We sell household electronics to families and to flats for older people. Our customers want a companion robot on wheels, without arms, with a screen for a head. It talks, makes video calls, looks round the home on patrol, switches appliances by infrared and drives itself to its charging station. Children, pets and visitors touch it, so it must be stable and quiet to look at, with no fasteners in view from the front. No finger may be caught as the screen moves. It must stop at the top of a stair, whichever way it is heading. A person behind it must be able to stop it by hand. When power fails, the screen must not drop.

It works on dry indoor floors, from tiles to short carpet, at 5 to 35 °C, in household dust. Fuses and boards must be reachable without taking the head off.

The charging station is already designed, and its contacts and beacon are fixed.

| Need | Target or limit |
|---|---|
| Volume | 1,000 a year |
| Width × depth × height | at most 480 × 450 × 1,250 mm |
| Mass | at most 23 kg |
| Visible screen | diagonal at least 170 mm, centre 850 to 1,100 mm above the floor |
| Aim of the screen, also while charging | 50° to each side; from within 5° of upright to 35° leaned back |
| Running time | 6 h at 40 W on average |
| Forward speed | at least 0.4 m/s |
| Stop from full speed | within 100 mm |
| Door strips | crosses 5 mm |
| Stability | stands when tilted 10° any way |
| Hand on the head | 100 N down, or a twist of 10 N m, without damage |
| Gaps that change as the screen moves | never under 25 mm under power |
| Charging station | two contacts 60 mm apart, 82 mm above the floor, 2 A; 38 kHz infrared beacon |

# The design

**What the home asks of it**

I plan on 20 kg, or 196 N. A tall, light robot is mainly a tipping problem, so the heavy things go low: battery, motors and a steel chassis. I estimate the centre of mass at 295 mm high and 95 mm behind the drive axle, to be confirmed on scales.

- A hand presses the head down with 100 N. The screen yields until it is upright, where its face lies 83 mm ahead of the tilt axis: 100 × 0.083 = 8.3 N m.
- A hand twists the head with 10 N m.
- At rest each drive wheel carries 56 N. With the hand on a head that is turned aside, one of them carries up to about 110 N.

**Choosing how it stands, turns and holds together**

| Question | Chosen | Alternative | Why the alternative loses |
|---|---|---|---|
| Wheels | two 150 mm drive wheels forward, two 65 mm casters behind | drive wheels in the middle, casters at both ends | a caster meets each door strip first; at 5 mm it needs a pull of 0.63 of its load, a drive wheel 0.38 |
| Aiming the screen | neck that pans and tilts | turn the whole base | it can't turn on the charging contacts, where 10 Ah at 2 A keeps it for at least 5 h |
| Structure | two aluminium uprights, shells hung on brackets | load-bearing shells | the twist would pass through plastic seams, and service would take the structure apart |

The twist puts 10 / 0.07 = 143 N on top of each upright. At the lowest bracket holes above the gussets, 530 mm below, that is 76 N m on about 2,250 mm³ of drilled section: 34 MPa, a fifth of the 170 MPa or so at which 6063-T6 yields.

**Keeping four wheels on an uneven floor**

A rigid frame on four points rocks, so each drive wheel sits on a swing arm with a rubber buffer and a light spring. The arm drops 4°, which is 104 × sin 4° = 7 mm, and a microswitch reports a lifted wheel.

The pivot lies behind the axle. Forward drive then presses the arm onto its buffer. Under braking, load transfer adds 295/223 = 1.3 N to the wheels for each newton of braking; at the arm's 104 mm that outweighs the braking force at its 63 mm.

Each motor gives 2.1 N m rated and 3.8 N m peak. Together that is 56 N and 101 N at the floor. With their wheels against the edge of a 5 mm strip, the casters carry 196 × 95 / 206 = 90 N, which asks a pull of 90 × 0.63 = 57 N. Grip is about 106 × 0.7 = 74 N. Peak torque is allowed only at a crawl.

An Oldham coupling keeps wheel load and misalignment out of the gearbox. Two 6001 bearings reach into the hub, so that the middle of the tyre lies between them.

**Stopping without falling forward**

The casters lift at 9.81 × 95/295 = 3.2 m/s². At the drivers' 1 A limit the braking would be 56 / 20 = 2.8 m/s², a thin margin that gearbox friction narrows further. So the controller brakes by the wheels' encoders, at 2.1 m/s² whatever the current, two thirds of what lifts the casters, and holds speed to 0.42 m/s. The robot then stops in 0.42² / (2 × 2.1) = 42 mm, or about 50 mm with delays. The brake resistor has to be matched to start at this rate; its braking fades with speed, so it can take twice as far, 84 mm. The front drop sensors look down 82 mm ahead of the axle. Others watch the flanks, beside the casters and the tail. Reversing is held to 0.2 m/s.

The stop button sits in a dish in the back. It drops the drive relay and lays the motors on a brake resistor.

**A head that pans and tilts**

*Pan.* The head, about 1.1 kg, and its offset make roughly 0.015 kg m². Reaching 60°/s in 0.2 s takes 0.08 N m. The gear motor gives 1.9 N m through a 3:1 spur stage. The shaft is hollow, with a 14 mm bore for the harness, so no slip ring is needed. With the hand on the head, the 6804 bearings, 20 mm apart, see 100 × 109 / 20 = 545 N each. Two pins in the wheel meet a steel post just past the working range. At 10 N m the contact force is 10 / 0.0214 = 467 N. It acts 5 mm below the wheel and bends the 5 mm pin at 467 × 5 / 12.3 = 190 MPa; the pin's seat in 6 mm of brass is still to be worked out.

*Tilt.* A bus servo drives through 2:1 and gives 1.3 N m rated. A torsion spring of 10 N mm per degree, wound 50°, carries 0.5 N m, about the head's own moment. With the friction of the servo's gears it holds the head without power. Under the 100 N hand, both cheeks land on a 6 mm hardened pin: 8.3 / 0.0214 = 388 N, shared by its two ends. Bending there is 194 × 10.5 / 21.2 = 96 MPa, where hardened steel yields above 1,000 MPa.

The neck ends in a ball about the tilt axis, which fills the head's opening with a constant 1.2 mm gap. The throat is cut back beneath it. The neck's length keeps the head off the shoulder. A neck 20 mm shorter would leave about 16 mm there at full pan and tilt, where a hand can force the head even if the controller doesn't go so far. The shoulder slopes, so each millimetre of height opens the gap by about 0.67 mm: 16 + 20 × 0.67 = 29 mm. Head and upper neck, about 1.4 kg, sit 20 mm higher for it, and the added length weighs 50 g, 585 mm above the centre of mass. That lifts the centre of mass by (1.4 × 20 + 0.05 × 585) / 20 = 3 mm, 1% of its height.

**Pieces for a thousand robots a year**

That number pays for moulds where the shape is seen. It doesn't pay for stamping or die-casting tools, so the frame is cut, bent and machined.

| Pieces | Material | Process and what it asks |
|---|---|---|
| Skirt, wheel panels, torso, waist, collar, neck, head, chest disc, sonar bezel | ABS | injection moulded; 3 or 2.5 mm walls on the large shells, draft, lapped seams on skirt, waist, torso and head |
| Tray; light ring | PC-ABS; PC | injection moulded |
| Wheel hubs; tyres | PA6-GF30; natural rubber | moulded apart, joined by lugs |
| Camera window, slot lenses | acrylic | laser cut |
| Chassis | steel S235, 4 mm | laser cut, bent, drilled in a jig, zinc plated |
| Gussets, cradle, clamps, brackets, board plates, cheeks, carrier | steel DC01, 2 or 3 mm | laser cut; bent where needed |
| Uprights | aluminium 6063-T6 | own extrusion; tapped cross holes set every bracket's height |
| Neck plate | aluminium 5052-H32 | laser cut; both gear bores milled in one set-up |
| Swing arms, neck post; housings, spacers, tilt sleeve | aluminium 6061-T6 | milled; turned |
| Axles, shafts, pan pinion, stop post, tilt pin | steel C45 | turned; bearing seats of axles and pan shaft ground; pinion hobbed |
| Pan and tilt wheels; charging contacts | brass C360 | hobbed; turned |
| Springs | spring steel | wound |

Motors, servo, battery, casters, bearings, display, camera, sensors and switches are bought. The four circuit boards are our own.

**Power and leads**

The battery holds 25.6 V × 10 Ah = 256 Wh. Harnesses climb the uprights on clips. The head's harness has a loop behind the display that takes up the tilt. Leads to the rear shells and the face have slack, so that each is plugged before it closes.

**Building and opening it**

Chassis and uprights come first, then casters and cradle, the drives, battery and boards. The neck is built on the bench and lowered into its bearings; the pinion's chamfered teeth take the wheel. Then come head, brackets and tray. The waist closes before skirt and torso, because both overlap it. The shells' screws go in from behind or below, the wheel panels' from above before the tray goes on; the neck's go in from its right side, where the collar hides two and the head hides the third from the front.

Fuses and base board lie behind the rear skirt, the body board behind the rear torso. Changing the battery is slow: skirts, skirt brackets and clamps must come off.

**Against the brief**

| Target | Verdict |
|---|---|
| 1,000 a year | met by the choice of processes |
| Size | met: 424 × 393 × 1,116 mm |
| Mass | met on estimate: 20 kg; to be weighed |
| Screen | met: an opening of 176 × 105 mm, 193 mm across its rounded corners, centre at 1,004 mm |
| Aim | met: 60° to each side, and upright to 40° back at any pan |
| Running time | **Not shown**: 256 / 40 = 6.4 h with a new, warm battery, but 6 h takes 94% of its charge, which leaves too little for 5 °C and ageing; a larger battery must go in |
| Speed | met: held to 0.42 m/s; the motors' rated 79 rpm would give 0.62 m/s |
| Stopping | about 50 mm by the controller; by the stop button up to 84 mm from 0.42 m/s, plus the relays' delay, which must stay under 16 / 420 = 0.038 s; both to be tested |
| 5 mm strip | 57 N needed, 74 N of grip; to be tested on smooth floors |
| 10° tilt | met against tipping, on the estimated centre of mass: at least 15° every way. **Open against rolling**: 196 × sin 10° = 34 N pulls it downhill, and without power only gearbox friction can hold it; the brake resistor merely slows it |
| Hand on the head | uprights and tilt stop hold by the sums above; the pan stop needs a thicker wheel if its pins' seats fall short; whole neck to be tested |
| 25 mm gap | **Missed under the ball**: about 14 mm between head and throat when the face is upright; throat and head must be reshaped for 25 mm. At the shoulder an estimated 29 mm at full pan and tilt; to be tested |
| Charging station | met: contacts at 82 mm, 60 mm apart, with beacon receiver |
| 5 to 35 °C, dust, short carpet | not shown yet: the boards' heat at 35 °C, with dust in the fan's unfiltered grille, must be worked out, and the drive tried on carpet |
| Stair edges; screen without power | seven drop sensors; balance spring and gear friction; both to be tested |
| Access to fuses and boards; no fasteners in front view | met |

These weak spots can hurt someone and must go:

- With its wheels blocked, a forward push of 196 × 95 / 1,070 = 17 N at the head tips the robot. Skids round the base, hung high enough to clear door strips, must make it harder to tip, and push tests must show whether the base also has to grow.
- There is no bumper; touch is sensed only by motor current. A contact strip round the skirt's foot must stop the wheels, without keeping the charging contacts off the station.
- There is no parking brake, so without power it may roll down a slope. The drives must get one that holds at 10°.

I accept the rest:
- The wheel bearings have only their own seals.
- The coupling's play gives about 0.7° of backlash at the wheel.

The model that follows has no skids, contact strip, parking brake or larger battery yet, and still has the narrow gap under the ball. These five and the brake resistor all hold up its release; I won't sign before they are in, and neck and braking are tested with them.

design.py (build123d, millimetres) builds the pieces and their assembly, and ends with product, the parts list, where each made piece names the folder of its shop programs. Its other words: bodies: what moves as one, the first standing still; joins: how the copies of a body hold; joints: a tree, each at 0 in the pose drawn; holds_by: the pair that keeps a setting, or hand, or load; lifted: off the floor for this move; stops: copies that meet at the end of a range; couples: gears, screws, belts and cables; followers: pushed along until they touch; rolls: how it runs on the floor; springs: their two ends; cables: drawn only; order: each copy with the way it comes from, and how far; show: about six seconds of the product at work; along: threaded on before the wire is fixed; yearly: how many are made in a year; spec: the ratings, loads, sizes and flows of such a product; drives: what moves each axis. Part 1 of 4:

FILE: design.py
"""Home robot: two driven wheels, two casters, a head that pans and tilts. x is to its left, y to its rear, z up."""

import functools
import math
from bisect import bisect
from itertools import accumulate

from build123d import *


# ---------------------------------------------------------------- skin
# A row is a level cut: height, half width, y of the front, of the seam and of the back, fullness of the front and of the back (2 is an ellipse).
SKIRT = ((50, 212, -196, -73, 196, 4.9, 2.9), (110, 205, -191, -70, 193, 3.9, 2.9), (170, 189, -172, -59, 188, 3.3, 2.9), (230, 167, -140, -39, 176, 3.0, 2.8),
         (290, 139, -99, -14, 155, 2.9, 2.7), (350, 108, -52, 13, 125, 2.8, 2.4), (410, 73, 0, 40, 87, 2.8, 2.2))
WAIST = ((280, 105, -94, 12, 137, 2.8, 2.6), (320, 96, -79, 17, 124, 2.7, 2.5), (360, 88, -68, 22, 112, 2.5, 2.3), (400, 81, -62, 28, 104, 2.1, 2.1),
         (440, 79, -59, 36, 106, 2, 2.2), (480, 81.5, -59, 45, 113, 2, 2.2), (520, 86, -62, 54, 124, 2, 2.2))
TORSO = ((420, 62, -57, 14, 80, 2.1, 2.1), (470, 87, -80, 23, 111, 2.1, 2.2), (530, 106, -89, 37, 141, 2.2, 2.2), (600, 120, -78, 57, 167, 2.2, 2.15),
         (680, 126, -53, 82, 183, 2.2, 2.1), (760, 120, -14, 107, 186, 2.2, 2.1), (815, 103, 24, 123, 179, 2.2, 2.1), (850, 81, 55, 132, 170, 2.2, 2.1),
         (872, 58, 81, 136, 162, 2.1, 2.1), (885, 36, 102, 138, 154, 2, 2), (892, 15, 122, 138, 146, 2, 2))
SKIRT_LEVELS = tuple(range(50, 393, 26)) + (392,)
WAIST_LEVELS = tuple(range(276, 533, 32))
TORSO_LEVELS = (*range(426, 820, 28), 838, 856, 873)
COLLAR_LEVELS = (798, 816, 832, 847, 860, 871, 880, 887, 892)
FRONT, REAR = -1, 1
WALL = 3  # skirt, waist, torso and collar
THIN_WALL = 2.5  # tray, neck and head
LEAN = math.tan(math.radians(1.5))  # draft of a half shell, from its seam
PIN_DRAFT, RIB_DRAFT, PILOT_DRAFT = 0.75, 0.6, 0.55  # of bosses and wells, of ribs, and of pilot holes
SHUT_OFF = 3.5  # the least lean of an edge or a step at which a mould's halves slide shut
SEAM = 0.8  # gap that shows between two shells
LAP, LAP_PLAY = 3.5, 0.25  # the rear half's tongue in the front half's rebate
BAND_LOW, BAND_TOP = 36, 58
BAND = ((BAND_LOW, 13), (37.5, 8.5), (41, 4.6), (46, 1.8), (52, 0.4), (BAND_TOP, 0))  # height, and how far it lies in from the skirt's foot
SKIRT_FOOT, ARCH_CORNER_R = BAND_TOP + SEAM, 5
PEAK = ((-40, 359), (-12, 373), (10, 381.5), (28, 384), (48, 381), (80, 373), (135, 362))  # the skirt's top, rounded over its seam: y, z
SCOOP = ((0, 302), (20, 303), (40, 308), (55, 316), (68, 329), (76, 343), (81, 356), (85, 372), (88, 395))  # the skirt's neckline in front: x, z
WAIST_LOW, WAIST_TOP = 284, 524  # under skirt and torso
HEM = ((-110, 424), (-66, 435), (-40, 443), (-15, 451), (10, 461), (33, 473), (57, 487), (90, 501), (150, 510))  # the torso's lower edge: y, z
BIB = ((0, 807), (21, 811), (32, 816), (41, 823), (49, 832), (55, 842), (59, 854), (62, 869), (65, 900))  # the collar's edge: x, z
SHOULDER_TOP = 871
NECKLINE_R, HEM_R = 0.8, 1.5  # blends on the edges of skirt and torso that lie over the waist
ARCH_Y, ARCH_LEAN = -69, 0.1
LEDGE_Z, LEDGE_Y, LEDGE_L, LEDGE_W, LEDGE_T = 135, {FRONT: -99, REAR: -21}, 80, 5, 1.3  # ribs of the skirt that end behind a wheel panel's top
ARCH = ((0, 155), (22, 152), (42, 141), (58, 121), (69, 93), (77, 58), (79, 45))  # the wheel panel's edge: y from its middle, z
SLOT_L, SLOT_W, LENS_T, LENS_SUNK, SLOT_BEVEL = 46, 9, 2, 1, 55  # windows of the range sensors, each in a bevel of so many degrees
FRONT_SLOT_Z, SIDE_SLOT_Y, SIDE_SLOT_Z = 98, 39, 95
DOCK_SLOT_Z = 112
RING_Z, RING_D, RING_W, RING_TILT = 732, 82, 8, 23
RING_LEDGE, GUIDE_T, GUIDE_GAP, GUIDE_ROOT_R = 3, 3, 1.5, 1.2  # the ring's flanges behind torso and disc, and the light guide that runs back from it to the LEDs
GATE_FLAT = 0.4  # off the chest disc's lower edge, so that the gate's vestige stays clear of the ring
SMILE_R, SMILE_SPAN, SMILE_W, DOT_Z, DOT_D = 24, 80, 1.6, 716.5, 1.6  # curved slot and pinhole in the chest disc
EMITTER_X, EMITTER_Z, EMITTER_SEAT_Y = 69, 768, 19  # pinholes beside the ring
SONAR_Z, SONAR_BEZEL_D, SONAR_D, SONAR_HOLE, SONAR_SEAT_Y = 415, 23, 14, 18, -58.5
SONAR_HEAD_L, SONAR_BARREL_D, SONAR_L = 8.6, 17, 38

# ---------------------------------------------------------------- neck and head
PAN_Y = 93.5
NECK_R, NECK_LOW, NECK_PLAY = 40, 838, 1
NECK_BEND_Z, NECK_BEND_R, NECK_LEAN, NECK_REACH = 892, 60, 30, 36  # the neck leans forward behind the head and ends in a ball
BALL_R, THROAT_Y, THROAT_R, THROAT_Z = 41, 62, 60, 906
TILT_Y = PAN_Y - NECK_BEND_R * (1 - math.cos(math.radians(NECK_LEAN))) - NECK_REACH * math.sin(math.radians(NECK_LEAN))
TILT_Z = NECK_BEND_Z + NECK_BEND_R * math.sin(math.radians(NECK_LEAN)) + NECK_REACH * math.cos(math.radians(NECK_LEAN))
FACE_TILT = 20
HEAD = Pos(0, 5, 1004) * Rot(90 - FACE_TILT, 0, 0)  # from the middle of the screen: x across, y up the face, z out of it
_, PIVOT_V, PIVOT_D = (HEAD.inverse() * Pos(0, TILT_Y, TILT_Z)).position
HEAD_MID, CHIN_FULL, BROW_FULL = 7, 3.9, 3.4
BEZEL = ((7, 84, 52), (5.8, 100, 78), (3.8, 110, 97), (1, 117, 107), (-4, 121.6, 112.5), (-10.3, 123, 114))  # z, half width, half height
HEAD_BACK = ((-62, 48, 52), (-57, 70, 71), (-49, 88, 85), (-38, 104, 98), (-27, 115, 106.5), (-19, 120, 111.3), (-11.7, 123, 114))
HEAD_LAP_Z = -8.3
SCREEN_W, SCREEN_H, SCREEN_R, SCREEN_BOW = 175, 104, 14, 1.5
SURROUND_W, SURROUND_H, SURROUND_R = 197, 137, 18  # the bevel round the screen, where it leaves the face
GLASS_Z = -1.2
WINDOW_V, WINDOW_L, WINDOW_W, WINDOW_T, WINDOW_Z, WINDOW_BEVEL = 91.5, 97, 21, 2, -0.5, 40
WINDOW_PLAY, SEAT_R, ROOT_R = 0.4, 0.5, 0.6  # room round the window, the radius in its seat, and that of the roots behind the face, where more would sink it
MIC_V, MIC_PITCH, MIC_D = -88, 35, 2.4
HEAD_SCREWS = [(x, HEAD_MID + v) for x in (-90, 90) for v in (-79, 79)]
HEAD_SCREW_Z = BEZEL[-1][0]
CAMERA_PITCH, CAMERA_SEAT_Z = 114, -10
MIC_BOARD_PITCH, MIC_BOARD_Z = 70, -8.5
CARRIER_SCREWS = [(x, v) for x in (-80, 80) for v in (-42, 50)]
CARRIER_Z, CARRIER_T = -30, 2  # its back
SOCKET_GAP, SOCKET_CONE = 1.2, 25  # the ball fills the opening at every tilt
BALL_WINDOW_W, BALL_WINDOW_HALF = 44, 39  # its width, and the degrees above and below the screen's normal; it stays inside the head

# ---------------------------------------------------------------- base; nothing of it shows but the wheels
WHEEL_D, WHEEL_W, WHEEL_X, WHEEL_Y, TREAD = 150, 45, 131, -88, 6
AXLE_Z = WHEEL_D / 2
DECK_T, PLATE_T, SHEET_T = 4, 3, 2
DECK_Z = 43  # underside of the chassis
DECK_TOP = DECK_Z + DECK_T
NOSE_Y, TAIL_Y, WING_X = -166, 174, 174  # outer faces of the chassis' upright flanges
CASTER_X, CASTER_Y, CASTER_H, CASTER_SWEEP = 74, 114, 76, 121
TRAY_SCREWS = [(-25, -135), (25, -135), (-138, 38), (138, 38)]
TRAY_TAIL_SCREW = (0, 140)
# Cliff sensors ahead of each tyre, outside it, beside each caster and behind both, so that one meets a stair's edge first on any heading: x, y, turn.
CLIFF_SPOTS, TAIL_CLIFF_Y = {"front": (144, -170, 10), "flank": (187, -128, 90), "rear": (149, 120, -50)}, 176
CLIFF_L, CLIFF_W, CLIFF_H = 20, 10, 9
PANEL_SCREW_X, PANEL_SCREW_PITCH, PANEL_ROOT_X = 186, 76, 214
SPINE_X, SPINE_Y, SPINE_W, SPINE_D, SPINE_TOP = 35, 42, 20, 40, 780
SPINE_FRONT, SPINE_BACK = SPINE_Y - SPINE_D / 2, SPINE_Y + SPINE_D / 2

# ---------------------------------------------------------------- where the shells are fastened: x, z, and y of the face that they bear on
STRAP_FRONT_X, STRAP_REAR_X = 60, 33
STRAPS = {"skirt": (250, -104, 152), "belly": (540, -52, 122), "chest": (735, 4, 166)}  # z, front y, rear y of each pair of shell brackets
NOSE_SCREW_X, NOSE_SCREW_Z, TAIL_SCREW_X, TAIL_SCREW_Z = 108, 133, 55, 112
WAIST_FRONT_X, WAIST_FRONT_Z, WAIST_FRONT_Y, WAIST_REAR_Z = 9, 452, -42, 440
BOSS_D, PILOT_D = 6.5, 2.35  # for thread-forming screws of 2.9
WELL_D, WAIST_WELL_D, WELL_WALL, WELL_FLOOR = 9, 11, 2, 2.5  # screw wells in the rear shells
CONTACT_X, CONTACT_Z, CONTACT_D, CONTACT_SEAT_Y = 30, 82, 16, 192  # charging contacts
SWITCH_Z, SWITCH_SEAT_Y = 180, 183  # main switch
STOP_Z, STOP_SEAT_Y, STOP_WELL_D = 690, 169, 62  # stop button, within the base's outline, in a dish that leaves room for fingers round its head
SPEAKER_X, SPEAKER_Z, SPEAKER_Y, SPEAKER_PITCH = 46, 636, 144, 42
FAN_Z, FAN_Y, FAN_PITCH = 585, 142, 32
VENT_W, VENT_PITCH = 2.6, 6
RING_BOARD_Y, RING_BOARD_SCREWS = 9, [(-14, 748), (14, 748)]
COLLAR_POSTS, COLLAR_POST_Z = [(-50, 80), (50, 80)], 825
POST_T = 16  # the neck's post
NECK_SCREWS = [(PAN_Y - 13, 848), (PAN_Y + 13, 848)]
BALL_SCREW = (TILT_Y + 12, TILT_Z + 24)

# ---------------------------------------------------------------- chassis and drives
STEM_X, JOGGLE_X, CASTER_DECK_X, TAIL_X, DECK_X = 45, 36, 90, 80, 114  # half widths of the front flange's stem, the joggle, the caster deck, the tail flange and the deck
JOGGLE_Y, TAIL_TOP = 65, 122
STEM_TOP, NOSE_TOP, BEND_RELIEF = 60, 140, 2.5
SIDE_TAB_W, SIDE_TAB_TOP = 22, 122
DRIVER_HOLE = 7  # a driver reaches the base board's lowest screws through the tail flange
ARM_X, ARM_T, ARM_R, ARM_FLANGE = 125, 20, 28, 6  # a swing arm's outer face, thickness, boss, and wall before the motor
SHANK_T, SHANK_H, KNUCKLE_L = 9, 22, 12  # the shank is thin where it passes the battery's clamp
# The arms lead: forward drive presses them onto their buffers, and braking adds more load to the wheels than its torque takes off.
SWING, SWING_DOWN, NOSE_L, NOSE_UP, NOSE_H, BUFFER_AT = 104, 12, 82, 9, 14, 55  # from the axle: back to the pivot, and forward along the nose
SWING_Y, SWING_Z, DROP = WHEEL_Y + SWING, AXLE_Z - SWING_DOWN, 4  # a lifted wheel drops by so many degrees
ARM_MID = ARM_X - ARM_T / 2
PIVOT_BAR_D, PIVOT_END_D, BUSH_D, BUSH_L, BUSH_FLANGE = 10, 8, 10, 7.5, 1  # flanged bush 8 x 10 x 7.5
PIVOT_SHOULDER = ARM_X - ARM_T - BUSH_FLANGE - 0.1
PIVOT_TAB_X, PIVOT_TAB_W, PIVOT_HOLE = PIVOT_SHOULDER - 0.5, 18, PIVOT_BAR_D + 0.1  # room for the bends' scatter
RUN_PLAY, SEAT_PLAY, LEAD_IN = 0.04, 0.02, 0.3  # off a shaft that runs, and off one that is pushed home; the chamfer of a bore
BUFFER_D, BUFFER_H, BUFFER_TAB_W = 15, 15, 24
BUFFER_Y, BUFFER_Z = WHEEL_Y - BUFFER_AT, AXLE_Z + NOSE_UP + NOSE_H + BUFFER_H  # it hangs from a tab of the front flange
SPRING_D, SPRING_WIRE, SPRING_COILS, SPRING_FREE = 19, 1, 3.5, 31
MOTOR_D, MOTOR_BOSS_D, MOTOR_PCD, MOTOR_SHAFT_D = 36, 22, 28, 8  # planetary gear motor 36
SPIGOT_D, SPIGOT_H, HOUSING_PCD, HOUSING_FLANGE, HOUSING_D, HOUSING_L, HOUSING_BORE = 38, 2, 46, 4, 35, 39.5, 24
WHEEL_BEARING, PAN_BEARING, TILT_BEARING = (12, 28, 8, 17.1), (20, 32, 7, 23.8), (8, 19, 6, 11.6)  # 6001, 6804, F698: bore, outside, width, inner ring
AXLE_SEAT, SET_SCREW_AT, COUPLING_LOW, COUPLING_HUB_TOP = 20, 3.5, -0.5, 7  # along the axle from the arm's outer face
COUPLING_D, COUPLING_DISC_T, COUPLING_BORE, TENON_W, TENON_H, COUPLING_PLAY = 20, 7.5, 9, 5, 3, 0.1  # Oldham coupling, size 20: the axle is its second hub
TENON_PLAY = 0.1  # off the axle's tenon, which slides in the disc's slot
AXLE_D, AXLE_SHOULDER_D, AXLE_FLATS = WHEEL_BEARING[0] + 0.01, 17, 9  # the seat is ground to m5
HUB_SEAT, HUB_GRIP, HUB_DRAW = AXLE_SEAT + 2 * WHEEL_BEARING[2], 0.03, 0.5  # the axle ends short, so that its screw draws the hub against the inner rings
RIM_IN, RIM_OUT, RIM_R, HUB_WALL = WHEEL_X - ARM_X, WHEEL_X + WHEEL_W - ARM_X, WHEEL_D / 2 - TREAD, 3
LUGS, LUG_W, LUG_H, TYRE_STRETCH = 8, 8, 1.5, 0.5  # the tyre is stretched on over the rim's lugs
CLIPS = {8: (7.6, 0.8, 1.5, 3.2), 20: (19, 1.2, 2.6, 4), 28: (29.4, 1.2, 2.9, 4.8), 32: (33.7, 1.2, 3.2, 5.4)}  # DIN 471 and 472: groove, thickness, width, lug
SWITCH_HOLES, SWITCH_T, PLUNGER_X, PLUNGER_TOP = 13, 5.3, -3, 7.2  # sealed microswitch
SWITCH_STROKE, SWITCH_PRESS = 2.1, 1.55  # its whole stroke, and how far it is pressed at a hard stop; it trips after 0.8
SENSOR_HOLES = 37  # infrared range sensor
CASTER_D, CASTER_W, CASTER_TRAIL = 65, 50, 21
BATTERY_L, BATTERY_W, BATTERY_H, PAD_T = 181, 77, 167, 3.5  # the pads are 5 thick when free
BATTERY_Y = SWING_Y - PIVOT_BAR_D / 2 - 1 - BATTERY_W / 2
CLAMP_W, CLAMP_SCREW_X, CLAMP_SCREW_PITCH, CLAMP_PAD_X, PAD_W = 54, 106, 34, 58, 50
BATTERY_Z, CRADLE_LIP = DECK_TOP + SHEET_T, 11
SPINE_OUT, SLOT_LIP, SLOT_DEPTH = SPINE_X + SPINE_W / 2, 1.6, 6.1  # T-slot profile 20 x 40, slot 6
SPINE_CORES = [SPINE_Y - SPINE_W / 2, SPINE_Y + SPINE_W / 2]
SPINE_THREAD, SPINE_HOLE = 5, 5.3  # all that hangs on the uprights is screwed into tapped cross holes, which set its height
GUSSET_SCREWS = [(SPINE_CORES[0], 115), (SPINE_CORES[1], 160), (SPINE_CORES[0], 212)]  # y, z
GUSSET_FOOT_X, GUSSET_FOOT_Y, GUSSET_TOP, GUSSET_WINDOW = 29, (112, 152), 226, (98, 126, 40)
STRAP_H = 20
CLIP_Y, CLIP_H, BUNDLE_Z, CLIP_Z = SPINE_CORES[1], 7, 266, (345, 475)  # cable clips in the uprights' inner slots
SONAR_LEAD_HOLE, LIMIT_LEAD_HOLE = 14, 10  # for grommets
WAIST_BRACKET_Z = SONAR_Z

# ---------------------------------------------------------------- pan and tilt
MODULE, BACKLASH, GEAR_W = 0.8, 0.06, 6
PINION_TEETH, PAN_TEETH, TILT_TEETH = 25, 75, 50
PAN_CENTRES, TILT_CENTRES = MODULE * (PINION_TEETH + PAN_TEETH) / 2, MODULE * (PINION_TEETH + TILT_TEETH) / 2
# The face turns down until it is upright, at any pan: the neck is long enough to keep the head 25 mm off the shoulder.
PAN_RANGE, PAN_STOP, TILT_DOWN, TILT_UP, TILT_STOP = 60, 61.5, 20, 20, 21
NECK_PLATE_T = 5
PLATE_TOP = SPINE_TOP + NECK_PLATE_T
PAN_HOUSING_LOW, PAN_SPAN, PAN_HOUSING_D, PAN_FLANGE_D, PAN_FLANGE_T, PAN_HOUSING_PCD = -31, 20, 38, 56, 5, 47  # heights from the spine's top
PAN_HOUSING_SCREWS = (0, 130, -130)  # degrees from the rear
PAN_LOWER = PAN_HOUSING_LOW + 3  # the lower bearing's underside
PAN_UPPER = PAN_LOWER + PAN_SPAN + PAN_BEARING[2]  # the upper bearing's top
PAN_BORE, PAN_SHOULDER_D, HUB_FLANGE_D, HUB_FLANGE_T, PAN_WHEEL_Z = 14, 22, 42, 4, 19
POST_Z, POST_W, POST_HEAD_R, POST_SCREW_PITCH, POST_NOTCH_H = SPINE_TOP + PAN_WHEEL_Z + GEAR_W, 44, 17, 33, 31
TRIP_PIN_R, TRIP_PIN_D, TRIP_PIN_L = 25, 4, 20  # it presses the limit switches
STOP_PIN_R, STOP_PIN_D, STOP_PIN_L, STOP_POST_R, STOP_POST = 24.5, 5, 12, 31, (16, 5.3, 10)  # two pins in the wheel meet a post on the plate
PIN_GRIP = 0.02  # interference of a pressed pin
PAN_MOTOR_OFFSET, PAN_MOTOR_PCD, PAN_MOTOR_BOSS_D, PAN_MOTOR_SHAFT_D = 7, 31, 12, 6  # gear motor 37
PINION_HUB_D, PINION_HUB_Z, PINION_SCREW_Z = 16, 8, 13.5
SERVO_L, SERVO_W, SERVO_MID, SERVO_HOLES, SERVO_TOP, SERVO_NOTCH_D = 40.4, 20, -10.1, (49.5, 10), 15.4, 5  # standard servo, from its output; a notch lets its lead through the post
SLEEVE_D, SLEEVE_L, SLEEVE_GRIP, SLEEVE_COLLAR_D = 24, 30, 0.03, 25.5  # it sets the bearings wide apart, and its collar carries the balance spring
TILT_FLANGE_D, TILT_FLANGE_T, SHIM_D, SHIM_T, SPACER_D = 22, 1.5, 14, 0.5, 10.5
CHEEK_W, CHEEK_R, CHEEK_SCREW_X, CHEEK_SCREW_PITCH = 18, 17, 27, 11
TILT_BEARING_X = SLEEVE_L / 2 + TILT_FLANGE_T - TILT_BEARING[2]  # its inner face
CHEEK_X = TILT_BEARING_X + TILT_BEARING[2] + SHIM_T  # its inner face
CHEEK_OUT = CHEEK_X + PLATE_T
TILT_STOP_R, TILT_STOP_D, LOBE_W = 24.5, 6, 13  # both cheeks land on two hardened pins in lobes of the post
SPRING_PIN_R, SPRING_PIN_D, SPRING_PIN_L = 24, 4, 8  # in the right cheek
# The balance spring gives 10 N mm a degree, and carries the head's 0.5 N m as drawn: wire, radius, pitch, legs, and how many degrees it is wound up.
BALANCE_WIRE, BALANCE_R, BALANCE_PITCH, BALANCE_LEG, BALANCE_WOUND = 2, 14.5, 2.05, 19, 50
TILT_WHEEL_SCREWS = [(0, -13), (0, 13)]  # ahead of the tilt axis, and up the face
TILT_WHEEL_TURN = 90 - FACE_TILT - NECK_LEAN  # from the neck's axis to the screen's normal
TILT_BORE, HARNESS_HOLE = TILT_BEARING[1] - 0.01, 22  # a press fit; for the grommet
GLASS_W, GLASS_H = 190, 120  # 8 inch panel

# ---------------------------------------------------------------- boards: plugs at x, z
BOARD_T, BOARD_W, BOARD_H, BOARD_HOLES, BOARD_STANDOFF, BOARD_PLATE_PITCH = 1.6, 86, 156, (76, 146), 10, 100
BASE_BOARD_Z, BODY_BOARD_Z = 166, 634
BOARD_Y = SPINE_BACK + BOARD_STANDOFF
BASE_PLUGS = {"left motor": (22, 237), "right motor": (-21, 237), "trunk": (0, 237), "left drop": (37, 220), "right drop": (-37, 220), "front left cliff": (37, 210), "front right cliff": (-37, 210),
              "flank left cliff": (37, 199), "flank right cliff": (-37, 199), "scanner": (37, 184), "stop": (-37, 184), "left range": (37, 129), "right range": (-37, 129), "rear left cliff": (37, 115),
              "rear right cliff": (-37, 115), "tail cliff": (37, 143), "dock": (-37, 143), "gauge": (28, 105), "battery": (17, 106), "main switch": (0, 106), "contacts": (-17, 106)}
BODY_PLUGS = {"trunk": (0, 563), "sonar": (20, 563), "fan": (-20, 563), "left speaker": (37, 650), "right speaker": (-37, 650), "ring": (37, 668), "pan motor": (-37, 674),
              "left emitter": (37, 620), "right emitter": (-37, 620), "left limit": (37, 685), "right limit": (-22, 705), "head": (0, 705), "servo": (22, 705)}
MODULE_Z, MODULE_W, MODULE_T, SINK_H = 600, 40, 2.8, 15  # the computer module and its heat sink
RING_BOARD_D, RING_PLUG, MIC_BOARD_L, MIC_BOARD_W = 82, (0, -20), 120, 20


# ================================================================ the skin's surfaces
def row_at(rows, z):
    """The row at any height, on smooth curves through the given ones."""
    steps = [b[0] - a[0] for a, b in zip(rows, rows[1:])]
    k = min(max(bisect([r[0] for r in rows], z) - 1, 0), len(rows) - 2)
    t, h, row = (z - rows[k][0]) / steps[k], steps[k], []
    for column in list(zip(*rows))[1:]:
        rates = [(b - a) / s for a, b, s in zip(column, column[1:], steps)]
        inner = [(p * j + q * i) / (i + j) for p, q, i, j in zip(rates, rates[1:], steps, steps[1:])]
        slopes = [2 * rates[0] - inner[0], *inner, 2 * rates[-1] - inner[-1]]
        row.append((1 + 2 * t) * (1 - t) ** 2 * column[k] + t * (1 - t) ** 2 * h * slopes[k] + t * t * (3 - 2 * t) * column[k + 1] + t * t * (t - 1) * h * slopes[k + 1])
    return row


@functools.cache
def half_row(rows, z, side, inset=0):
    """Half width, seam, depth and fullness of the front or rear half, inset deep under the skin."""
    _, _, seam, _, *full = row_at(rows, z)
    near = [(row_at(rows, z + inset * math.sin(a)), inset * math.cos(a)) for a in (map(math.radians, range(-75, 76, 5)) if inset else [0])]
    half = min(r[0] - off for r, off in near)
    depth = min(side * (r[2 + side] - seam) - off for r, off in near)
    return half, seam, depth, full[side > 0]


def oval_x(half, depth, full, at, lean=LEAN):
    """Half width of an oval at a depth from its seam."""
    return (half - lean * at) * (1 - (at / depth) ** full) ** (1 / full)


def oval(half, seam, depth, full, side, z, start=0, lean=LEAN):
    """Half an oval from +x round to -x, beginning start beyond its seam."""
    fine = [(oval_x(half, depth, full, start, lean), start)]
    for k in range(1, 241):
        c, s = math.cos(k * math.pi / 480), math.sin(k * math.pi / 480)
        r = (abs(c) ** full + s ** full) ** (-1 / full)
        if depth * r * s > start + 0.1:
            fine.append(((half - lean * depth * r * s) * r * c, depth * r * s))
    fine = [Vector(x, seam + side * at, z) for x, at in fine]
    run = [0, *accumulate((b - a).length for a, b in zip(fine, fine[1:]))]
    spots = [(bisect(run, s := run[-1] * k / 12) - 1, s) for k in range(12)]
    right = [fine[i] + (fine[i + 1] - fine[i]) * ((s - run[i]) / (run[i + 1] - run[i])) for i, s in spots]
    way = (fine[1] - fine[0]).normalized() * (run[-1] / 12)
    points = [*right, fine[-1], *(Vector(-p.X, p.Y, z) for p in right[::-1])]
    return Edge.make_spline(points, [way, Vector(way.X, -way.Y)], parameters=list(range(25)), scale=False)


def lines(*points):
    return [Edge.make_line(a, b) for a, b in zip(points, points[1:])]


def other_side(points):
    return [Vector(-p.X, p.Y, p.Z) for p in points[::-1]]


def shell_section(rows, z, side):
    """A level cut through a half shell: the front one ends in a rebate, the rear one in a tongue."""
    outer = oval(*half_row(rows, z, side), side, z, SEAM / 2)
    inner = oval(*half_row(rows, z, side, WALL), side, z, SEAM / 2 + (LAP if side == FRONT else 0))
    lip, root = outer @ 0, inner @ 0
    split = (half_row(rows, z, side)[0] + half_row(rows, z, side, WALL)[0] - side * LAP_PLAY) / 2
    if side == FRONT:
        rim = [lip, Vector(split, lip.Y, z), Vector(split - 0.1, root.Y, z), root]
    else:
        tip = lip.Y - SEAM - LAP + LAP_PLAY
        rim = [lip, Vector(split, lip.Y, z), Vector(split - 0.12, tip, z), Vector(root.X + 0.1, tip, z), root]
    return Wire([outer, *lines(*other_side(rim)[::-1]), inner.reversed(), *lines(*rim[::-1])])


@functools.cache
def half_shell(rows, levels, side):
    return Solid.make_loft([shell_section(rows, z, side) for z in levels])


@functools.cache
def half_body(rows, levels, side, inset):
    """All of the front or rear half that lies more than inset under the skin."""
    curves = [oval(*half_row(rows, z, side, inset), side, z) for z in levels]
    return Solid.make_loft([Wire([c, Edge.make_line(c @ 1, c @ 0)]) for c in curves])


def whole_body(cuts, lean=LEAN):
    """A solid through whole ovals, each given by its height and its front and rear half."""
    return Solid.make_loft([Wire([oval(*front, FRONT, z, lean=lean), oval(*rear, REAR, z, lean=lean).reversed()]) for z, front, rear in cuts])


def skin_y(rows, side, x, z):
    """Where the skin lies, seen from the front or from behind."""
    half, seam, depth, full = half_row(rows, z, side)
    at = depth
    for _ in range(6):
        at = depth * (1 - (abs(x) / (half - LEAN * at)) ** full) ** (1 / full)
    return seam + side * at


def skirt_x(y, z, inset=0):
    """Where the skirt lies, seen from the side."""
    side = FRONT if y < row_at(SKIRT, z)[2] else REAR
    half, seam, depth, full = half_row(SKIRT, z, side, inset)
    return oval_x(half, depth, full, abs(y - seam))


def inset_profile(profile, inset):
    """A profile of (height, radii ...) that begins at a closed floor, moved inward by inset; it runs 2 past its rim."""
    way = math.copysign(1, profile[-1][0] - profile[0][0])
    moved = [(profile[0][0] + way * inset, *(r - inset / 4 for r in profile[0][1:]))]
    for before, row, after in zip(profile, profile[1:], profile[2:]):
        rise, spread = abs(after[0] - before[0]), min(b - a for a, b in zip(before[1:], after[1:]))
        moved.append((row[0] + way * inset * spread / math.hypot(rise, spread), *(r - inset * rise / math.hypot(rise, spread) for r in row[1:])))
    return (*moved, (profile[-1][0] + 2 * way, *(r - inset + 0.05 for r in profile[-1][1:])))


@functools.cache
def tray_body(profile):
    """A solid through the skirt's foot, grown by each row's second number."""
    foot = [half_row(SKIRT, BAND_TOP, side) for side in (FRONT, REAR)]
    return whole_body([(z, *((half + out, seam, depth + out, full) for half, seam, depth, full in foot)) for z, out in profile])


TRAY = tuple((z, -inset) for z, inset in BAND)


def evenly(profile, count=12):
    """The rows of a profile at even steps along it, so that a loft through them doesn't bulge."""
    run = [0, *accumulate(math.dist(a, b) for a, b in zip(profile, profile[1:]))]
    return [row_at([(s, *row) for s, row in zip(run, profile)], run[-1] * k / count) for k in range(count + 1)] if len(profile) > 2 else profile


@functools.cache
def head_body(profile):
    return whole_body([(z, (a, HEAD_MID, b, CHIN_FULL), (a, HEAD_MID, b, BROW_FULL)) for z, a, b in evenly(profile)], lean=0)


@functools.cache
def panel_body(inset):
    """The skirt's left flank round the wheel, inset deep under the skin."""
    cuts = []
    for z in range(40, 173, 22):
        flank = Edge.make_spline([(skirt_x(y, z, inset), y, z) for y in (ARCH_Y + k * (85 - max(z - 100, 0) / 3) / 3 for k in range(-3, 4))])
        cuts.append(Wire([flank, *lines(flank @ 1, (150, (flank @ 1).Y, z), (150, (flank @ 0).Y, z), flank @ 0)]))
    return Solid.make_loft(cuts)


@functools.cache
def neck_body(radius, low):
    """The neck: upright, bent forward, cut back at the throat, and closed by a ball about the tilt axis."""
    inset, turn = NECK_R - radius, Axis((0, PAN_Y - NECK_BEND_R, NECK_BEND_Z), (1, 0, 0))
    disc = Face(Wire.make_circle(radius, Plane((0, PAN_Y, NECK_BEND_Z), x_dir=(-1, 0, 0), z_dir=(0, 0, 1))))
    ball = Plane((0, TILT_Y, TILT_Z), x_dir=Vector(0, 1, 0).rotate(Axis.X, NECK_LEAN), z_dir=Vector(0, 0, 1).rotate(Axis.X, NECK_LEAN))
    tube = Solid.extrude(disc, (0, 0, low - NECK_BEND_Z)).fuse(Solid.revolve(disc, NECK_LEAN, turn), Solid.extrude(disc.rotate(turn, NECK_LEAN), ball.z_dir * NECK_REACH))
    middle, r, knee = THROAT_Y + THROAT_R, THROAT_R - inset, THROAT_Z - 0.3 * inset
    profile = [(0, 800), (r + 15, 800), (r + 15, knee - 21), (r, knee), (r, 1000), (0, 1000)]
    throat = Solid.revolve(Face(Wire.make_polygon([(0, middle + a, z) for a, z in profile])), 360, Axis((0, middle, 0), (0, 0, 1)))
    return (tube & throat).fuse(Solid.make_sphere(BALL_R - inset, ball))


# ================================================================ features of the mouldings
def both(points):
    """The points and their mirror images across the robot's middle."""
    return [(s * p[0], *p[1:]) for p in points for s in (-1, 1)]


def cone(at, way, d, length, draft=PIN_DRAFT):
    """A drafted pin, d across at its tip, growing along way."""
    return Solid.make_cone(d / 2, d / 2 + length * math.tan(math.radians(draft)), length, Plane(at, z_dir=way))


def rod(at, way, d, length):
    return Solid.make_cylinder(d / 2, length, Plane(at, z_dir=way))


def pilot(mouth, way, depth):
    """A cored hole for a thread-forming screw, narrowing from its mouth."""
    return Solid.make_cone(PILOT_D / 2, PILOT_D / 2 - depth * math.tan(math.radians(PILOT_DRAFT)), depth, Plane(mouth, z_dir=way))


def notch(points, plane, length, grow=0, lean=0):
    """A cutter with a rounded bottom through the mirrored points, open toward the last one, and wider by grow."""
    curve = Edge.make_spline([(x + lean * (v - points[-1][1]), v) for x, v in [*((-x, v) for x, v in points[:0:-1]), *points]])
    way = grow if points[-1][1] > points[0][1] else -grow
    curve = Edge.make_spline([plane.from_local_coords(curve @ (k / 20) + (curve % (k / 20)).cross(Vector(0, 0, way))) for k in range(21)])
    return Solid.extrude(Face(Wire([curve, Edge.make_line(curve @ 1, curve @ 0)])), length)


def arch_cutter(grow=0):
    return notch(ARCH, Plane((-350, ARCH_Y, 0), x_dir=(0, 1, 0), z_dir=(1, 0, 0)), (700, 0, 0), grow, ARCH_LEAN)


def rear_arch_cutter(grow):
    """The rear skirt's part of the arch: from the seam its crown falls in a straight line, which runs into the curve"""
    arch = arch_cutter(grow).faces().sort_by(Axis.X)[0].edges().sort_by(SortBy.LENGTH)[-1]
    flank = arch.trim(next(k / 500 for k in range(500) if (arch % (k / 500)).Z < -math.sin(math.radians(SHUT_OFF))), 1)
    ahead = flank @ 0 - (flank % 0) * 40
    return Solid.extrude(Face(Wire([flank, *lines(flank @ 1, (ahead.X, ahead.Y, (flank @ 1).Z), ahead, flank @ 0)])), (700, 0, 0))


def foot_cutter(side, grow=0):
    """All under the skirt's foot and inside the wheel arch, with the corners between them rounded."""
    with BuildPart() as cutter:
        add((arch_cutter if side == FRONT else rear_arch_cutter)(SEAM / 2 + grow))
        add(Solid.make_box(700, 500, 40, Plane((-350, -250, SKIRT_FOOT + grow - 40))))
        fillet([e for e in cutter.edges() if abs(e.center().X) < 1 and abs(e.center().Z - SKIRT_FOOT) < 1 and abs(e.center().Y - ARCH_Y) < 100], ARCH_CORNER_R)
    return cutter.part


def peak_cutter(lower=0):
    edge = Edge.make_spline([(-200, y, z - lower) for y, z in PEAK])
    return Solid.extrude(Face(Wire([edge, *lines(edge @ 1, (-200, PEAK[-1][0], 450), (-200, PEAK[0][0], 450), edge @ 0)])), (400, 0, 0))


def bib_cutter(grow=0):
    return notch(BIB, Plane.XZ.offset(50), (0, 300, 0), grow)


def hem_cutter(lift=0):
    edge = Edge.make_spline([(-200, y, z + lift) for y, z in HEM])
    return Solid.extrude(Face(Wire([edge, *lines(edge @ 1, (-200, HEM[-1][0], 350), (-200, HEM[0][0], 350), edge @ 0)])), (400, 0, 0))


def between(low, high):
    return Solid.make_box(800, 800, high - low, Plane((-400, -400, low)))


def screw_bosses(rows, side, spots, deepest=30):
    """Bosses at (x, z, y of the end) with their pilot holes, cored down to the wall."""
    reach = [abs(skin_y(rows, side, x, z) - y) for x, z, y in spots]
    return ([cone((x, y, z), (0, side, 0), BOSS_D, length + 8) for (x, z, y), length in zip(spots, reach)],
            [pilot((x, y - side * 0.1, z), (0, side, 0), min(length - WALL - 0.4, deepest)) for (x, z, y), length in zip(spots, reach)])


def wells(side, spots, grow=0):
    """Wells at (x, z, y of the underside, bore, floor, hole): their tubes, their bores and the holes in their floors."""
    return ([cone((x, y, z), (0, side, 0), bore + 2 * WELL_WALL, 70) for x, z, y, bore, floor, hole in spots],
            [cone((x, y + side * (floor - grow), z), (0, side, 0), bore + 2 * grow, 90) for x, z, y, bore, floor, hole in spots],
            [rod((x, y - side, z), (0, side, 0), hole, floor + 2) for x, z, y, bore, floor, hole in spots])


def stand_on_wall(posts, body):
    """Adds the posts, as far as they lie inside the body."""
    add([solid for post in posts for solid in (post & body).solids()])


def grille(x, z, d, y):
    """Upright slots that fill a circle in the rear wall."""
    count = int(d / 2 / VENT_PITCH - 0.3)
    with BuildPart() as slots:
        with BuildSketch(Plane.XZ.offset(-y)):
            for k in range(-count, count + 1):
                with Locations((x + k * VENT_PITCH, z)):
                    SlotOverall(2 * math.sqrt((d / 2) ** 2 - (k * VENT_PITCH) ** 2), VENT_W, rotation=90)
        extrude(amount=-60)
    return slots.part


def slot_cutter(plane, way, reach=12):
    """The window for a lens that lies under the plane, cut along way."""
    with BuildPart() as slot:
        with BuildSketch(Plane(plane.offset(-LENS_SUNK - LENS_T / 2).origin - Vector(way) * 8, plane.x_dir, plane.z_dir)):
            play = 0.1 + LENS_T * math.tan(math.radians(plane.z_dir.get_angle(Vector(way)))) * 0.9
            SlotOverall(SLOT_L + play, SLOT_W + play)
        extrude(amount=reach + 8, dir=way)
    return slot.part


def slot_bevel(plane, grow=0):
    """The funnel from the lens's face out to the skin."""
    with BuildPart() as bevel:
        for rise in (-grow, 3):
            with BuildSketch(plane.offset(rise - LENS_SUNK)):
                more = 2 * (rise + grow) * math.tan(math.radians(SLOT_BEVEL)) + 2 * grow
                SlotOverall(SLOT_L + more, SLOT_W + more)
        loft()
    return bevel.part


def end_slot(side, z):
    """The plane that touches the skirt at a slot in its front or back."""
    return Plane((0, skin_y(SKIRT, side, 0, z), z), x_dir=(1, 0, 0), z_dir=(0, side * 8, side * (skin_y(SKIRT, side, 0, z - 4) - skin_y(SKIRT, side, 0, z + 4))))


def side_slot(s):
    """The plane that touches the skirt at a side slot: x up the slot, z outward."""
    lean = 40 * ARCH_LEAN
    up = Vector(s * (skirt_x(SIDE_SLOT_Y + lean, SIDE_SLOT_Z + 20) - skirt_x(SIDE_SLOT_Y - lean, SIDE_SLOT_Z - 20)), 2 * lean, 40)
    back = Vector(s * (skirt_x(SIDE_SLOT_Y + 4, SIDE_SLOT_Z) - skirt_x(SIDE_SLOT_Y - 4, SIDE_SLOT_Z)), 8, 0)
    return Plane((s * skirt_x(SIDE_SLOT_Y, SIDE_SLOT_Z), SIDE_SLOT_Y, SIDE_SLOT_Z), x_dir=up, z_dir=back.cross(up) * s)


FRONT_SLOT, DOCK_SLOT = end_slot(FRONT, FRONT_SLOT_Z), end_slot(REAR, DOCK_SLOT_Z)


def ring_prism(d, draft=1):
    """What a circle on the sloping chest covers, seen from the front; it widens rearward by its draft."""
    y = skin_y(TORSO, FRONT, 0, RING_Z)
    with BuildPart() as prism:
        for depth in (-45, 55):
            with BuildSketch(Plane.XZ.offset(-y - depth)):
                with Locations((0, RING_Z)):
                    more = depth * math.tan(math.radians(draft))
                    Ellipse(d / 2 + more, d / 2 * math.cos(math.radians(RING_TILT)) + more)
        loft()
    return prism.part


def chest(inset):
    return half_body(TORSO, tuple(range(RING_Z - 60, RING_Z + 61, 20)), FRONT, inset)


def square(x, z, pitch):
    return [(x + i * pitch / 2, z + j * pitch / 2) for i in (-1, 1) for j in (-1, 1)]


def strap_spots(side, *names):
    return both([(STRAP_FRONT_X if side == FRONT else STRAP_REAR_X, STRAPS[name][0], STRAPS[name][1 + (side == REAR)]) for name in names])


def screw_wells(spots, bore=WELL_D, hole=4.5):
    return [(*spot, bore, WELL_FLOOR, hole) for spot in spots]


SKIRT_BOSSES = strap_spots(FRONT, "skirt") + both([(NOSE_SCREW_X, NOSE_SCREW_Z, NOSE_Y)])
SKIRT_SCREWS = strap_spots(REAR, "skirt") + both([(TAIL_SCREW_X, TAIL_SCREW_Z, TAIL_Y)])
SKIRT_WELLS = screw_wells(SKIRT_SCREWS) + both([(CONTACT_X, CONTACT_Z, CONTACT_SEAT_Y - WALL, CONTACT_D + 0.6, WALL, 4.3)]) + [(0, SWITCH_Z, SWITCH_SEAT_Y - 2.5, 25, 2.5, 20)]
WAIST_BOSSES = both([(WAIST_FRONT_X, WAIST_FRONT_Z, WAIST_FRONT_Y)])
WAIST_SCREWS = both([(SPINE_X, WAIST_REAR_Z, SPINE_BACK)])
WAIST_WELLS = screw_wells(WAIST_SCREWS, WAIST_WELL_D, SPINE_HOLE)
SONAR_WELL = [(0, SONAR_Z, SONAR_SEAT_Y + 2.5, SONAR_BEZEL_D + 0.8, 2.5, SONAR_HOLE)]
TORSO_BOSSES, TORSO_SCREWS = strap_spots(FRONT, "belly", "chest"), strap_spots(REAR, "belly", "chest")
TORSO_WELLS = screw_wells(TORSO_SCREWS) + [(0, STOP_Z, STOP_SEAT_Y - WALL, STOP_WELL_D, WALL, 16.2)]
SPEAKER_BOSSES = both([(x, z, SPEAKER_Y) for x, z in square(SPEAKER_X, SPEAKER_Z, SPEAKER_PITCH)])
FAN_BOSSES = [(x, z, FAN_Y) for x, z in square(0, FAN_Z, FAN_PITCH)]


# ================================================================ moulded pieces, each drawn where it sits
def panel_ledges(side):
    """A rib on each flank that runs on past the arch's edge: a wheel panel that is pushed in lands on it."""
    behind = skirt_x(LEDGE_Y[side] + side * 8, LEDGE_Z + 1, WALL) - 0.4
    with BuildPart() as ledge:
        with BuildSketch(Plane.XZ.offset(-LEDGE_Y[side])):
            with Locations((behind - LEDGE_W, LEDGE_Z)):
                Rectangle(20, LEDGE_T, align=(Align.MIN, Align.CENTER))
        extrude(amount=-side * LEDGE_L, taper=-RIB_DRAFT)
        add(half_body(SKIRT, SKIRT_LEVELS, side, WALL / 2), mode=Mode.INTERSECT)
        add(arch_cutter(SEAM / 4) & Solid.make_box(50, 300, 200, Plane((behind, -220, 0))), mode=Mode.SUBTRACT)
        mirror(about=Plane.YZ)
    return ledge.part


def skirt_half(side):
    with BuildPart() as skirt:
        add(half_shell(SKIRT, SKIRT_LEVELS, side))
        add(peak_cutter(), mode=Mode.SUBTRACT)
        if side == FRONT:
            add(notch(SCOOP, Plane.XZ.offset(200), (0, 400, 0)), mode=Mode.SUBTRACT)
        fillet([e for e in skirt.faces().sort_by(SortBy.AREA)[-1].edges() if e.bounding_box().min.Z > WAIST_LOW], NECKLINE_R)
        add(foot_cutter(side), mode=Mode.SUBTRACT)
        add(panel_ledges(side))
    return skirt.part


def make_skirt_front():
    posts, pilots = screw_bosses(SKIRT, FRONT, SKIRT_BOSSES)
    with BuildPart() as skirt:
        add(skirt_half(FRONT))
        stand_on_wall(posts, half_body(SKIRT, SKIRT_LEVELS, FRONT, WALL / 2))
        add([*pilots, slot_cutter(FRONT_SLOT, (0, -1, 0))], mode=Mode.SUBTRACT)
        add(slot_bevel(FRONT_SLOT), mode=Mode.SUBTRACT)
    return skirt.part


def make_skirt_rear():
    tubes, bores, holes = wells(REAR, SKIRT_WELLS)
    with BuildPart() as skirt:
        add(skirt_half(REAR))
        stand_on_wall(tubes, half_body(SKIRT, SKIRT_LEVELS, REAR, WALL / 2))
        add(bores, mode=Mode.SUBTRACT)
        add([*holes, slot_cutter(DOCK_SLOT, (0, 1, 0)), *(slot_cutter(side_slot(s), (s, 0, 0)) for s in (1, -1))], mode=Mode.SUBTRACT)
        add([slot_bevel(plane) for plane in (DOCK_SLOT, side_slot(1), side_slot(-1))], mode=Mode.SUBTRACT)
    return skirt.part

def make_wheel_panel_left():
    with BuildPart() as ribs:  # a foot with two open screw slots, and two gussets
        root = Plane.YZ.offset(PANEL_ROOT_X)
        with BuildSketch(root):
            with Locations((ARCH_Y, SKIRT_FOOT + WALL / 2)):
                Rectangle(PANEL_SCREW_PITCH + 20, WALL)
        extrude(amount=PANEL_SCREW_X - 5 - PANEL_ROOT_X, taper=RIB_DRAFT)
        with BuildSketch(root):
            with Locations(*[(ARCH_Y + s * 18, SKIRT_FOOT + 1) for s in (-1, 1)]):
                Rectangle(2, 70, align=(Align.CENTER, Align.MIN))
        extrude(amount=PANEL_SCREW_X - 3 - PANEL_ROOT_X, taper=RIB_DRAFT)
        with BuildSketch(Plane.XZ.offset(-ARCH_Y)):
            Polygon((170, SKIRT_FOOT + WALL), (PANEL_SCREW_X - 3, SKIRT_FOOT + WALL), (PANEL_SCREW_X + 14, 135), (170, 135), align=None)
        extrude(amount=25, both=True, mode=Mode.SUBTRACT)
    with BuildPart() as panel:
        add(panel_body(0))
        add(panel_body(WALL) - ribs.part, mode=Mode.SUBTRACT)
        add(arch_cutter(-SEAM / 2) & Solid.make_box(80, 300, 200, Plane((170, -220, SKIRT_FOOT))), mode=Mode.INTERSECT)
        roots = panel.edges().filter_by_position(Axis.Z, SKIRT_FOOT + WALL - 0.3, SKIRT_FOOT + WALL).filter_by(lambda e: e.length > 20 and e.center().X > PANEL_ROOT_X - 10)
        fillet(roots, WALL / 2)  # where the foot meets the wall
        with BuildSketch(Plane.XY.offset(SKIRT_FOOT)):
            with Locations(*[(PANEL_SCREW_X - 5, ARCH_Y + s * PANEL_SCREW_PITCH / 2) for s in (-1, 1)]):
                SlotCenterToCenter(10, 3.2)
        extrude(amount=WALL, mode=Mode.SUBTRACT)
    return panel.part


def make_wheel_panel_right():
    with BuildPart() as panel:
        add(mirror(make_wheel_panel_left(), Plane.YZ, mode=Mode.PRIVATE))
    return panel.part


PANEL_SCREWS = both([(PANEL_SCREW_X, ARCH_Y + s * PANEL_SCREW_PITCH / 2) for s in (-1, 1)])
TRAY_WELLS = [(x, y, DECK_Z) for x, y in TRAY_SCREWS] + [(*TRAY_TAIL_SCREW, CASTER_H)]
TRAY_FLOOR = BAND_LOW + THIN_WALL
CLIFF_SENSORS = [Pos(s * x, y) * Rot(0, 0, s * turn) for x, y, turn in CLIFF_SPOTS.values() for s in (1, -1)] + [Pos(0, TAIL_CLIFF_Y)]
PANEL_SEAT_Z = SKIRT_FOOT + (PANEL_ROOT_X - PANEL_SCREW_X - BOSS_D / 4) * math.tan(math.radians(RIB_DRAFT))


def tray_bores(grow=0):
    return [cone((x, y, z - WELL_FLOOR + grow), (0, 0, -1), WELL_D + 2 * grow, 40) for x, y, z in TRAY_WELLS]


def make_tray():
    with BuildPart() as fins:  # they stiffen the band, and their tops guide the skirt
        with BuildSketch(Plane.XY.offset(TRAY_FLOOR - 1)):
            with Locations(*both([(30, -190), (105, -188), (22, 190)])):
                Rectangle(1.8, 28)
            with Locations(*both([(198, 12), (180, 95)])):
                Rectangle(36, 1.8)
        extrude(amount=BAND_TOP + 6 - TRAY_FLOOR, taper=0.5)
    with BuildPart() as tray:
        add(tray_body(TRAY))
        add(tray_body(inset_profile(TRAY, THIN_WALL)) - (fins.part & between(0, BAND_TOP - 0.5)), mode=Mode.SUBTRACT)
        add((fins.part & tray_body(((BAND_TOP - 1, -WALL - 0.8), (BAND_TOP + 8, -WALL - 2.2)))).solids())
        add([cone((x, y, z), (0, 0, -1), WELL_D + 2 * WELL_WALL, z - TRAY_FLOOR + 1) for x, y, z in TRAY_WELLS])
        add([cone((x, y, PANEL_SEAT_Z), (0, 0, -1), BOSS_D, PANEL_SEAT_Z - TRAY_FLOOR + 1) for x, y in PANEL_SCREWS])
        with BuildSketch(Plane.XY.offset(TRAY_FLOOR - 1)):  # pockets of the cliff sensors
            with Locations(*CLIFF_SENSORS):
                Rectangle(CLIFF_L + 3.6, CLIFF_W + 3.6)
                Rectangle(CLIFF_L + 0.2, CLIFF_W + 0.2, mode=Mode.SUBTRACT)
        extrude(amount=4)
        add(tray_bores(), mode=Mode.SUBTRACT)
        add([rod((x, y, z + 1), (0, 0, -1), 4.5, 5) for x, y, z in TRAY_WELLS], mode=Mode.SUBTRACT)
        add([pilot((x, y, PANEL_SEAT_Z + 0.1), (0, 0, -1), PANEL_SEAT_Z - TRAY_FLOOR - 0.5) for x, y in PANEL_SCREWS], mode=Mode.SUBTRACT)
        with BuildSketch(Plane.XY.offset(BAND_LOW - 1)):
            with Locations(*both([(WHEEL_X + WHEEL_W / 2, WHEEL_Y)])):
                RectangleRounded(WHEEL_W + 7, WHEEL_D - 8, 9)
            with Locations(*both([(CASTER_X, CASTER_Y)])):
                Circle(CASTER_SWEEP / 2)
            with Locations(*CLIFF_SENSORS):
                SlotOverall(CLIFF_L - 4, CLIFF_W - 4)
        extrude(amount=12, mode=Mode.SUBTRACT)
    return tray.part


def make_waist_front():
    posts, pilots = screw_bosses(WAIST, FRONT, WAIST_BOSSES)
    tubes, bores, holes = wells(FRONT, SONAR_WELL)
    with BuildPart() as waist:
        add(half_shell(WAIST, WAIST_LEVELS, FRONT))
        add(between(WAIST_LOW, WAIST_TOP), mode=Mode.INTERSECT)
        stand_on_wall(posts + tubes, half_body(WAIST, WAIST_LEVELS, FRONT, WALL / 2))
        add(pilots + bores, mode=Mode.SUBTRACT)
        add(holes, mode=Mode.SUBTRACT)
    return waist.part


def make_waist_rear():
    tubes, bores, holes = wells(REAR, WAIST_WELLS)
    with BuildPart() as waist:
        add(half_shell(WAIST, WAIST_LEVELS, REAR))
        add(between(WAIST_LOW, WAIST_TOP), mode=Mode.INTERSECT)
        stand_on_wall(tubes, half_body(WAIST, WAIST_LEVELS, REAR, WALL / 2))
        add(bores, mode=Mode.SUBTRACT)
        add(holes, mode=Mode.SUBTRACT)
    return waist.part


def make_sonar_bezel():
    with BuildPart() as bezel:  # its flange seats at z = 0
        with BuildSketch(Plane.XZ):
            Polygon((SONAR_D / 2 + 0.1, -7), (SONAR_HOLE / 2 - 0.2, -7), (SONAR_HOLE / 2 - 0.08, 0), (SONAR_BEZEL_D / 2, 0), (SONAR_BEZEL_D / 2 - 0.1, 1.8),
                    (SONAR_BEZEL_D / 2 - 1, 2.6), (SONAR_D / 2 + 0.9, 2.6), (SONAR_D / 2 + 0.03, 1.6), align=None)
        revolve(axis=Axis.Z)
    return bezel.part


def torso_half(side):
    with BuildPart() as torso:
        add(half_shell(TORSO, TORSO_LEVELS, side))
        add(between(0, SHOULDER_TOP), mode=Mode.INTERSECT)
        add(hem_cutter(), mode=Mode.SUBTRACT)
        add(bib_cutter(3 * SEAM / 4), mode=Mode.SUBTRACT)
        fillet([e for e in torso.faces().sort_by(SortBy.AREA)[-1].edges() if e.bounding_box().max.Z < WAIST_TOP], HEM_R)
    return torso.part


def make_torso_front():
    posts, pilots = screw_bosses(TORSO, FRONT, TORSO_BOSSES)
    emitters = both([(EMITTER_X, EMITTER_SEAT_Y, EMITTER_Z)])
    with BuildPart() as torso:
        add(torso_half(FRONT))
        stand_on_wall(posts + [cone(at, (0, -1, 0), BOSS_D, 20) for at in emitters], half_body(TORSO, TORSO_LEVELS, FRONT, WALL / 2))
        add([*pilots, ring_prism(RING_D + 0.3), *(rod(at, (0, -1, 0), 3.1, 20) for at in emitters)], mode=Mode.SUBTRACT)
    return torso.part


def make_torso_rear():
    tubes, bores, holes = wells(REAR, TORSO_WELLS)
    posts, pilots = screw_bosses(TORSO, REAR, SPEAKER_BOSSES + FAN_BOSSES, 20)
    ducts = [cone((x, SPEAKER_Y + 1.2, SPEAKER_Z), (0, 1, 0), 49, 45) - cone((x, SPEAKER_Y + 47, SPEAKER_Z), (0, -1, 0), 44.4, 47) for x in (-SPEAKER_X, SPEAKER_X)]
    with BuildPart() as torso:
        add(torso_half(REAR))
        stand_on_wall(tubes + posts + ducts, half_body(TORSO, TORSO_LEVELS, REAR, WALL / 2))
        add(bores + pilots, mode=Mode.SUBTRACT)
        add([*holes, grille(-SPEAKER_X, SPEAKER_Z, 41, SPEAKER_Y), grille(SPEAKER_X, SPEAKER_Z, 41, SPEAKER_Y), grille(0, FAN_Z, 35, FAN_Y)], mode=Mode.SUBTRACT)
    return torso.part


def make_light_ring():
    face = ring_prism(RING_D) - ring_prism(RING_D - 2 * RING_W, -1)
    flanges = ring_prism(RING_D + 2 * RING_LEDGE) - ring_prism(RING_D - 2 * (RING_W + RING_LEDGE), -1)
    guide = ring_prism(RING_D - RING_W + GUIDE_T, -RIB_DRAFT) - ring_prism(RING_D - RING_W - GUIDE_T, RIB_DRAFT)
    with BuildPart() as ring:
        add(chest(0) & face)
        add(chest(WALL + 0.08) & flanges)
        add(chest(WALL + 2), mode=Mode.SUBTRACT)
        add(chest(WALL / 2) & guide & Solid.make_box(200, 200, 200, Plane((-100, RING_BOARD_Y - GUIDE_GAP - 200, RING_Z - 100))))
        walls = [f for f in ring.faces() if f.bounding_box().max.Y > RING_BOARD_Y - GUIDE_GAP - 0.1 and f.bounding_box().size.Y > 1]
        fillet([wall.edges().sort_by(SortBy.LENGTH)[-1] for wall in walls], GUIDE_ROOT_R)
    return ring.part


def make_chest_disc():
    posts, pilots = screw_bosses(TORSO, FRONT, [(x, z, RING_BOARD_Y) for x, z in RING_BOARD_SCREWS])
    with BuildPart() as disc:
        add(chest(0) & ring_prism(RING_D - 2 * RING_W - 0.3, -1))
        add(chest(WALL), mode=Mode.SUBTRACT)
        split(bisect_by=Plane.XY.offset(disc.part.bounding_box().min.Z + GATE_FLAT))
        stand_on_wall(posts, chest(WALL / 2))
        add(pilots, mode=Mode.SUBTRACT)
        with BuildSketch(Plane.XZ.offset(70)):
            with BuildLine(mode=Mode.PRIVATE):
                smile = CenterArc((0, RING_Z - 1), SMILE_R, 270 - SMILE_SPAN / 2, SMILE_SPAN)
            SlotArc(smile, SMILE_W)
            with Locations((0, DOT_Z)):
                Circle(DOT_D / 2)
        extrude(amount=-50, mode=Mode.SUBTRACT)
    return disc.part


@functools.cache
def crown(inset):
    """The top of the torso, inset deep under the skin."""
    levels = [z - inset * ((z - COLLAR_LEVELS[0]) / (COLLAR_LEVELS[-1] - COLLAR_LEVELS[0])) ** 3 for z in COLLAR_LEVELS]
    return whole_body([(z, half_row(TORSO, z, FRONT, inset), half_row(TORSO, z, REAR, inset)) for z in levels])


def make_collar():
    with BuildPart() as collar:
        add(crown(0))
        add(crown(WALL), mode=Mode.SUBTRACT)
        add(bib_cutter(-SEAM / 4), mode=Mode.INTERSECT)
        stand_on_wall([cone((x, y, COLLAR_POST_Z), (0, 0, 1), 7.2, 50) for x, y in COLLAR_POSTS], crown(WALL / 2))
        add([cone((x, y, COLLAR_POST_Z + 26), (0, 0, -1), 3.3, 22, 0.6) for x, y in COLLAR_POSTS], mode=Mode.SUBTRACT)
        add([rod((x, y, COLLAR_POST_Z), (0, 0, 1), 4, 6) for x, y in COLLAR_POSTS], mode=Mode.SUBTRACT)  # for heat-set inserts M3
        add(cone((0, PAN_Y, NECK_LOW), (0, 0, 1), 2 * (NECK_R + NECK_PLAY) - 0.4, 70, 0.5), mode=Mode.SUBTRACT)
    return collar.part


NECK_SPOTS = [(*at, POST_T / 2) for at in NECK_SCREWS] + [(*BALL_SCREW, 0)]  # y, z, and how far from the middle each boss ends


def ball_window(grow=0):
    """The opening in the ball's front, inside the head, through which fork and harness pass; it widens toward the seam."""
    face = HEAD * Plane((0, PIVOT_V, PIVOT_D), x_dir=(0, 1, 0), z_dir=(1, 0, 0)).location
    reach = 1.5 * NECK_R
    with BuildPart() as window:
        with BuildSketch(Plane(face)):
            Polygon((0, -grow), *((s * reach * math.tan(math.radians(BALL_WINDOW_HALF)), reach - grow) for s in (1, -1)), align=None)
            offset(amount=BALL_WINDOW_W / 2 * math.tan(math.radians(SHUT_OFF)), kind=Kind.INTERSECTION)
        extrude(amount=BALL_WINDOW_W / 2 + grow, both=True, taper=SHUT_OFF)
    return window.part


def neck_bores(grow=0):
    return [cone((-x - WELL_FLOOR + grow, y, z), (-1, 0, 0), 6.4 + 2 * grow, 45) for y, z, x in NECK_SPOTS]
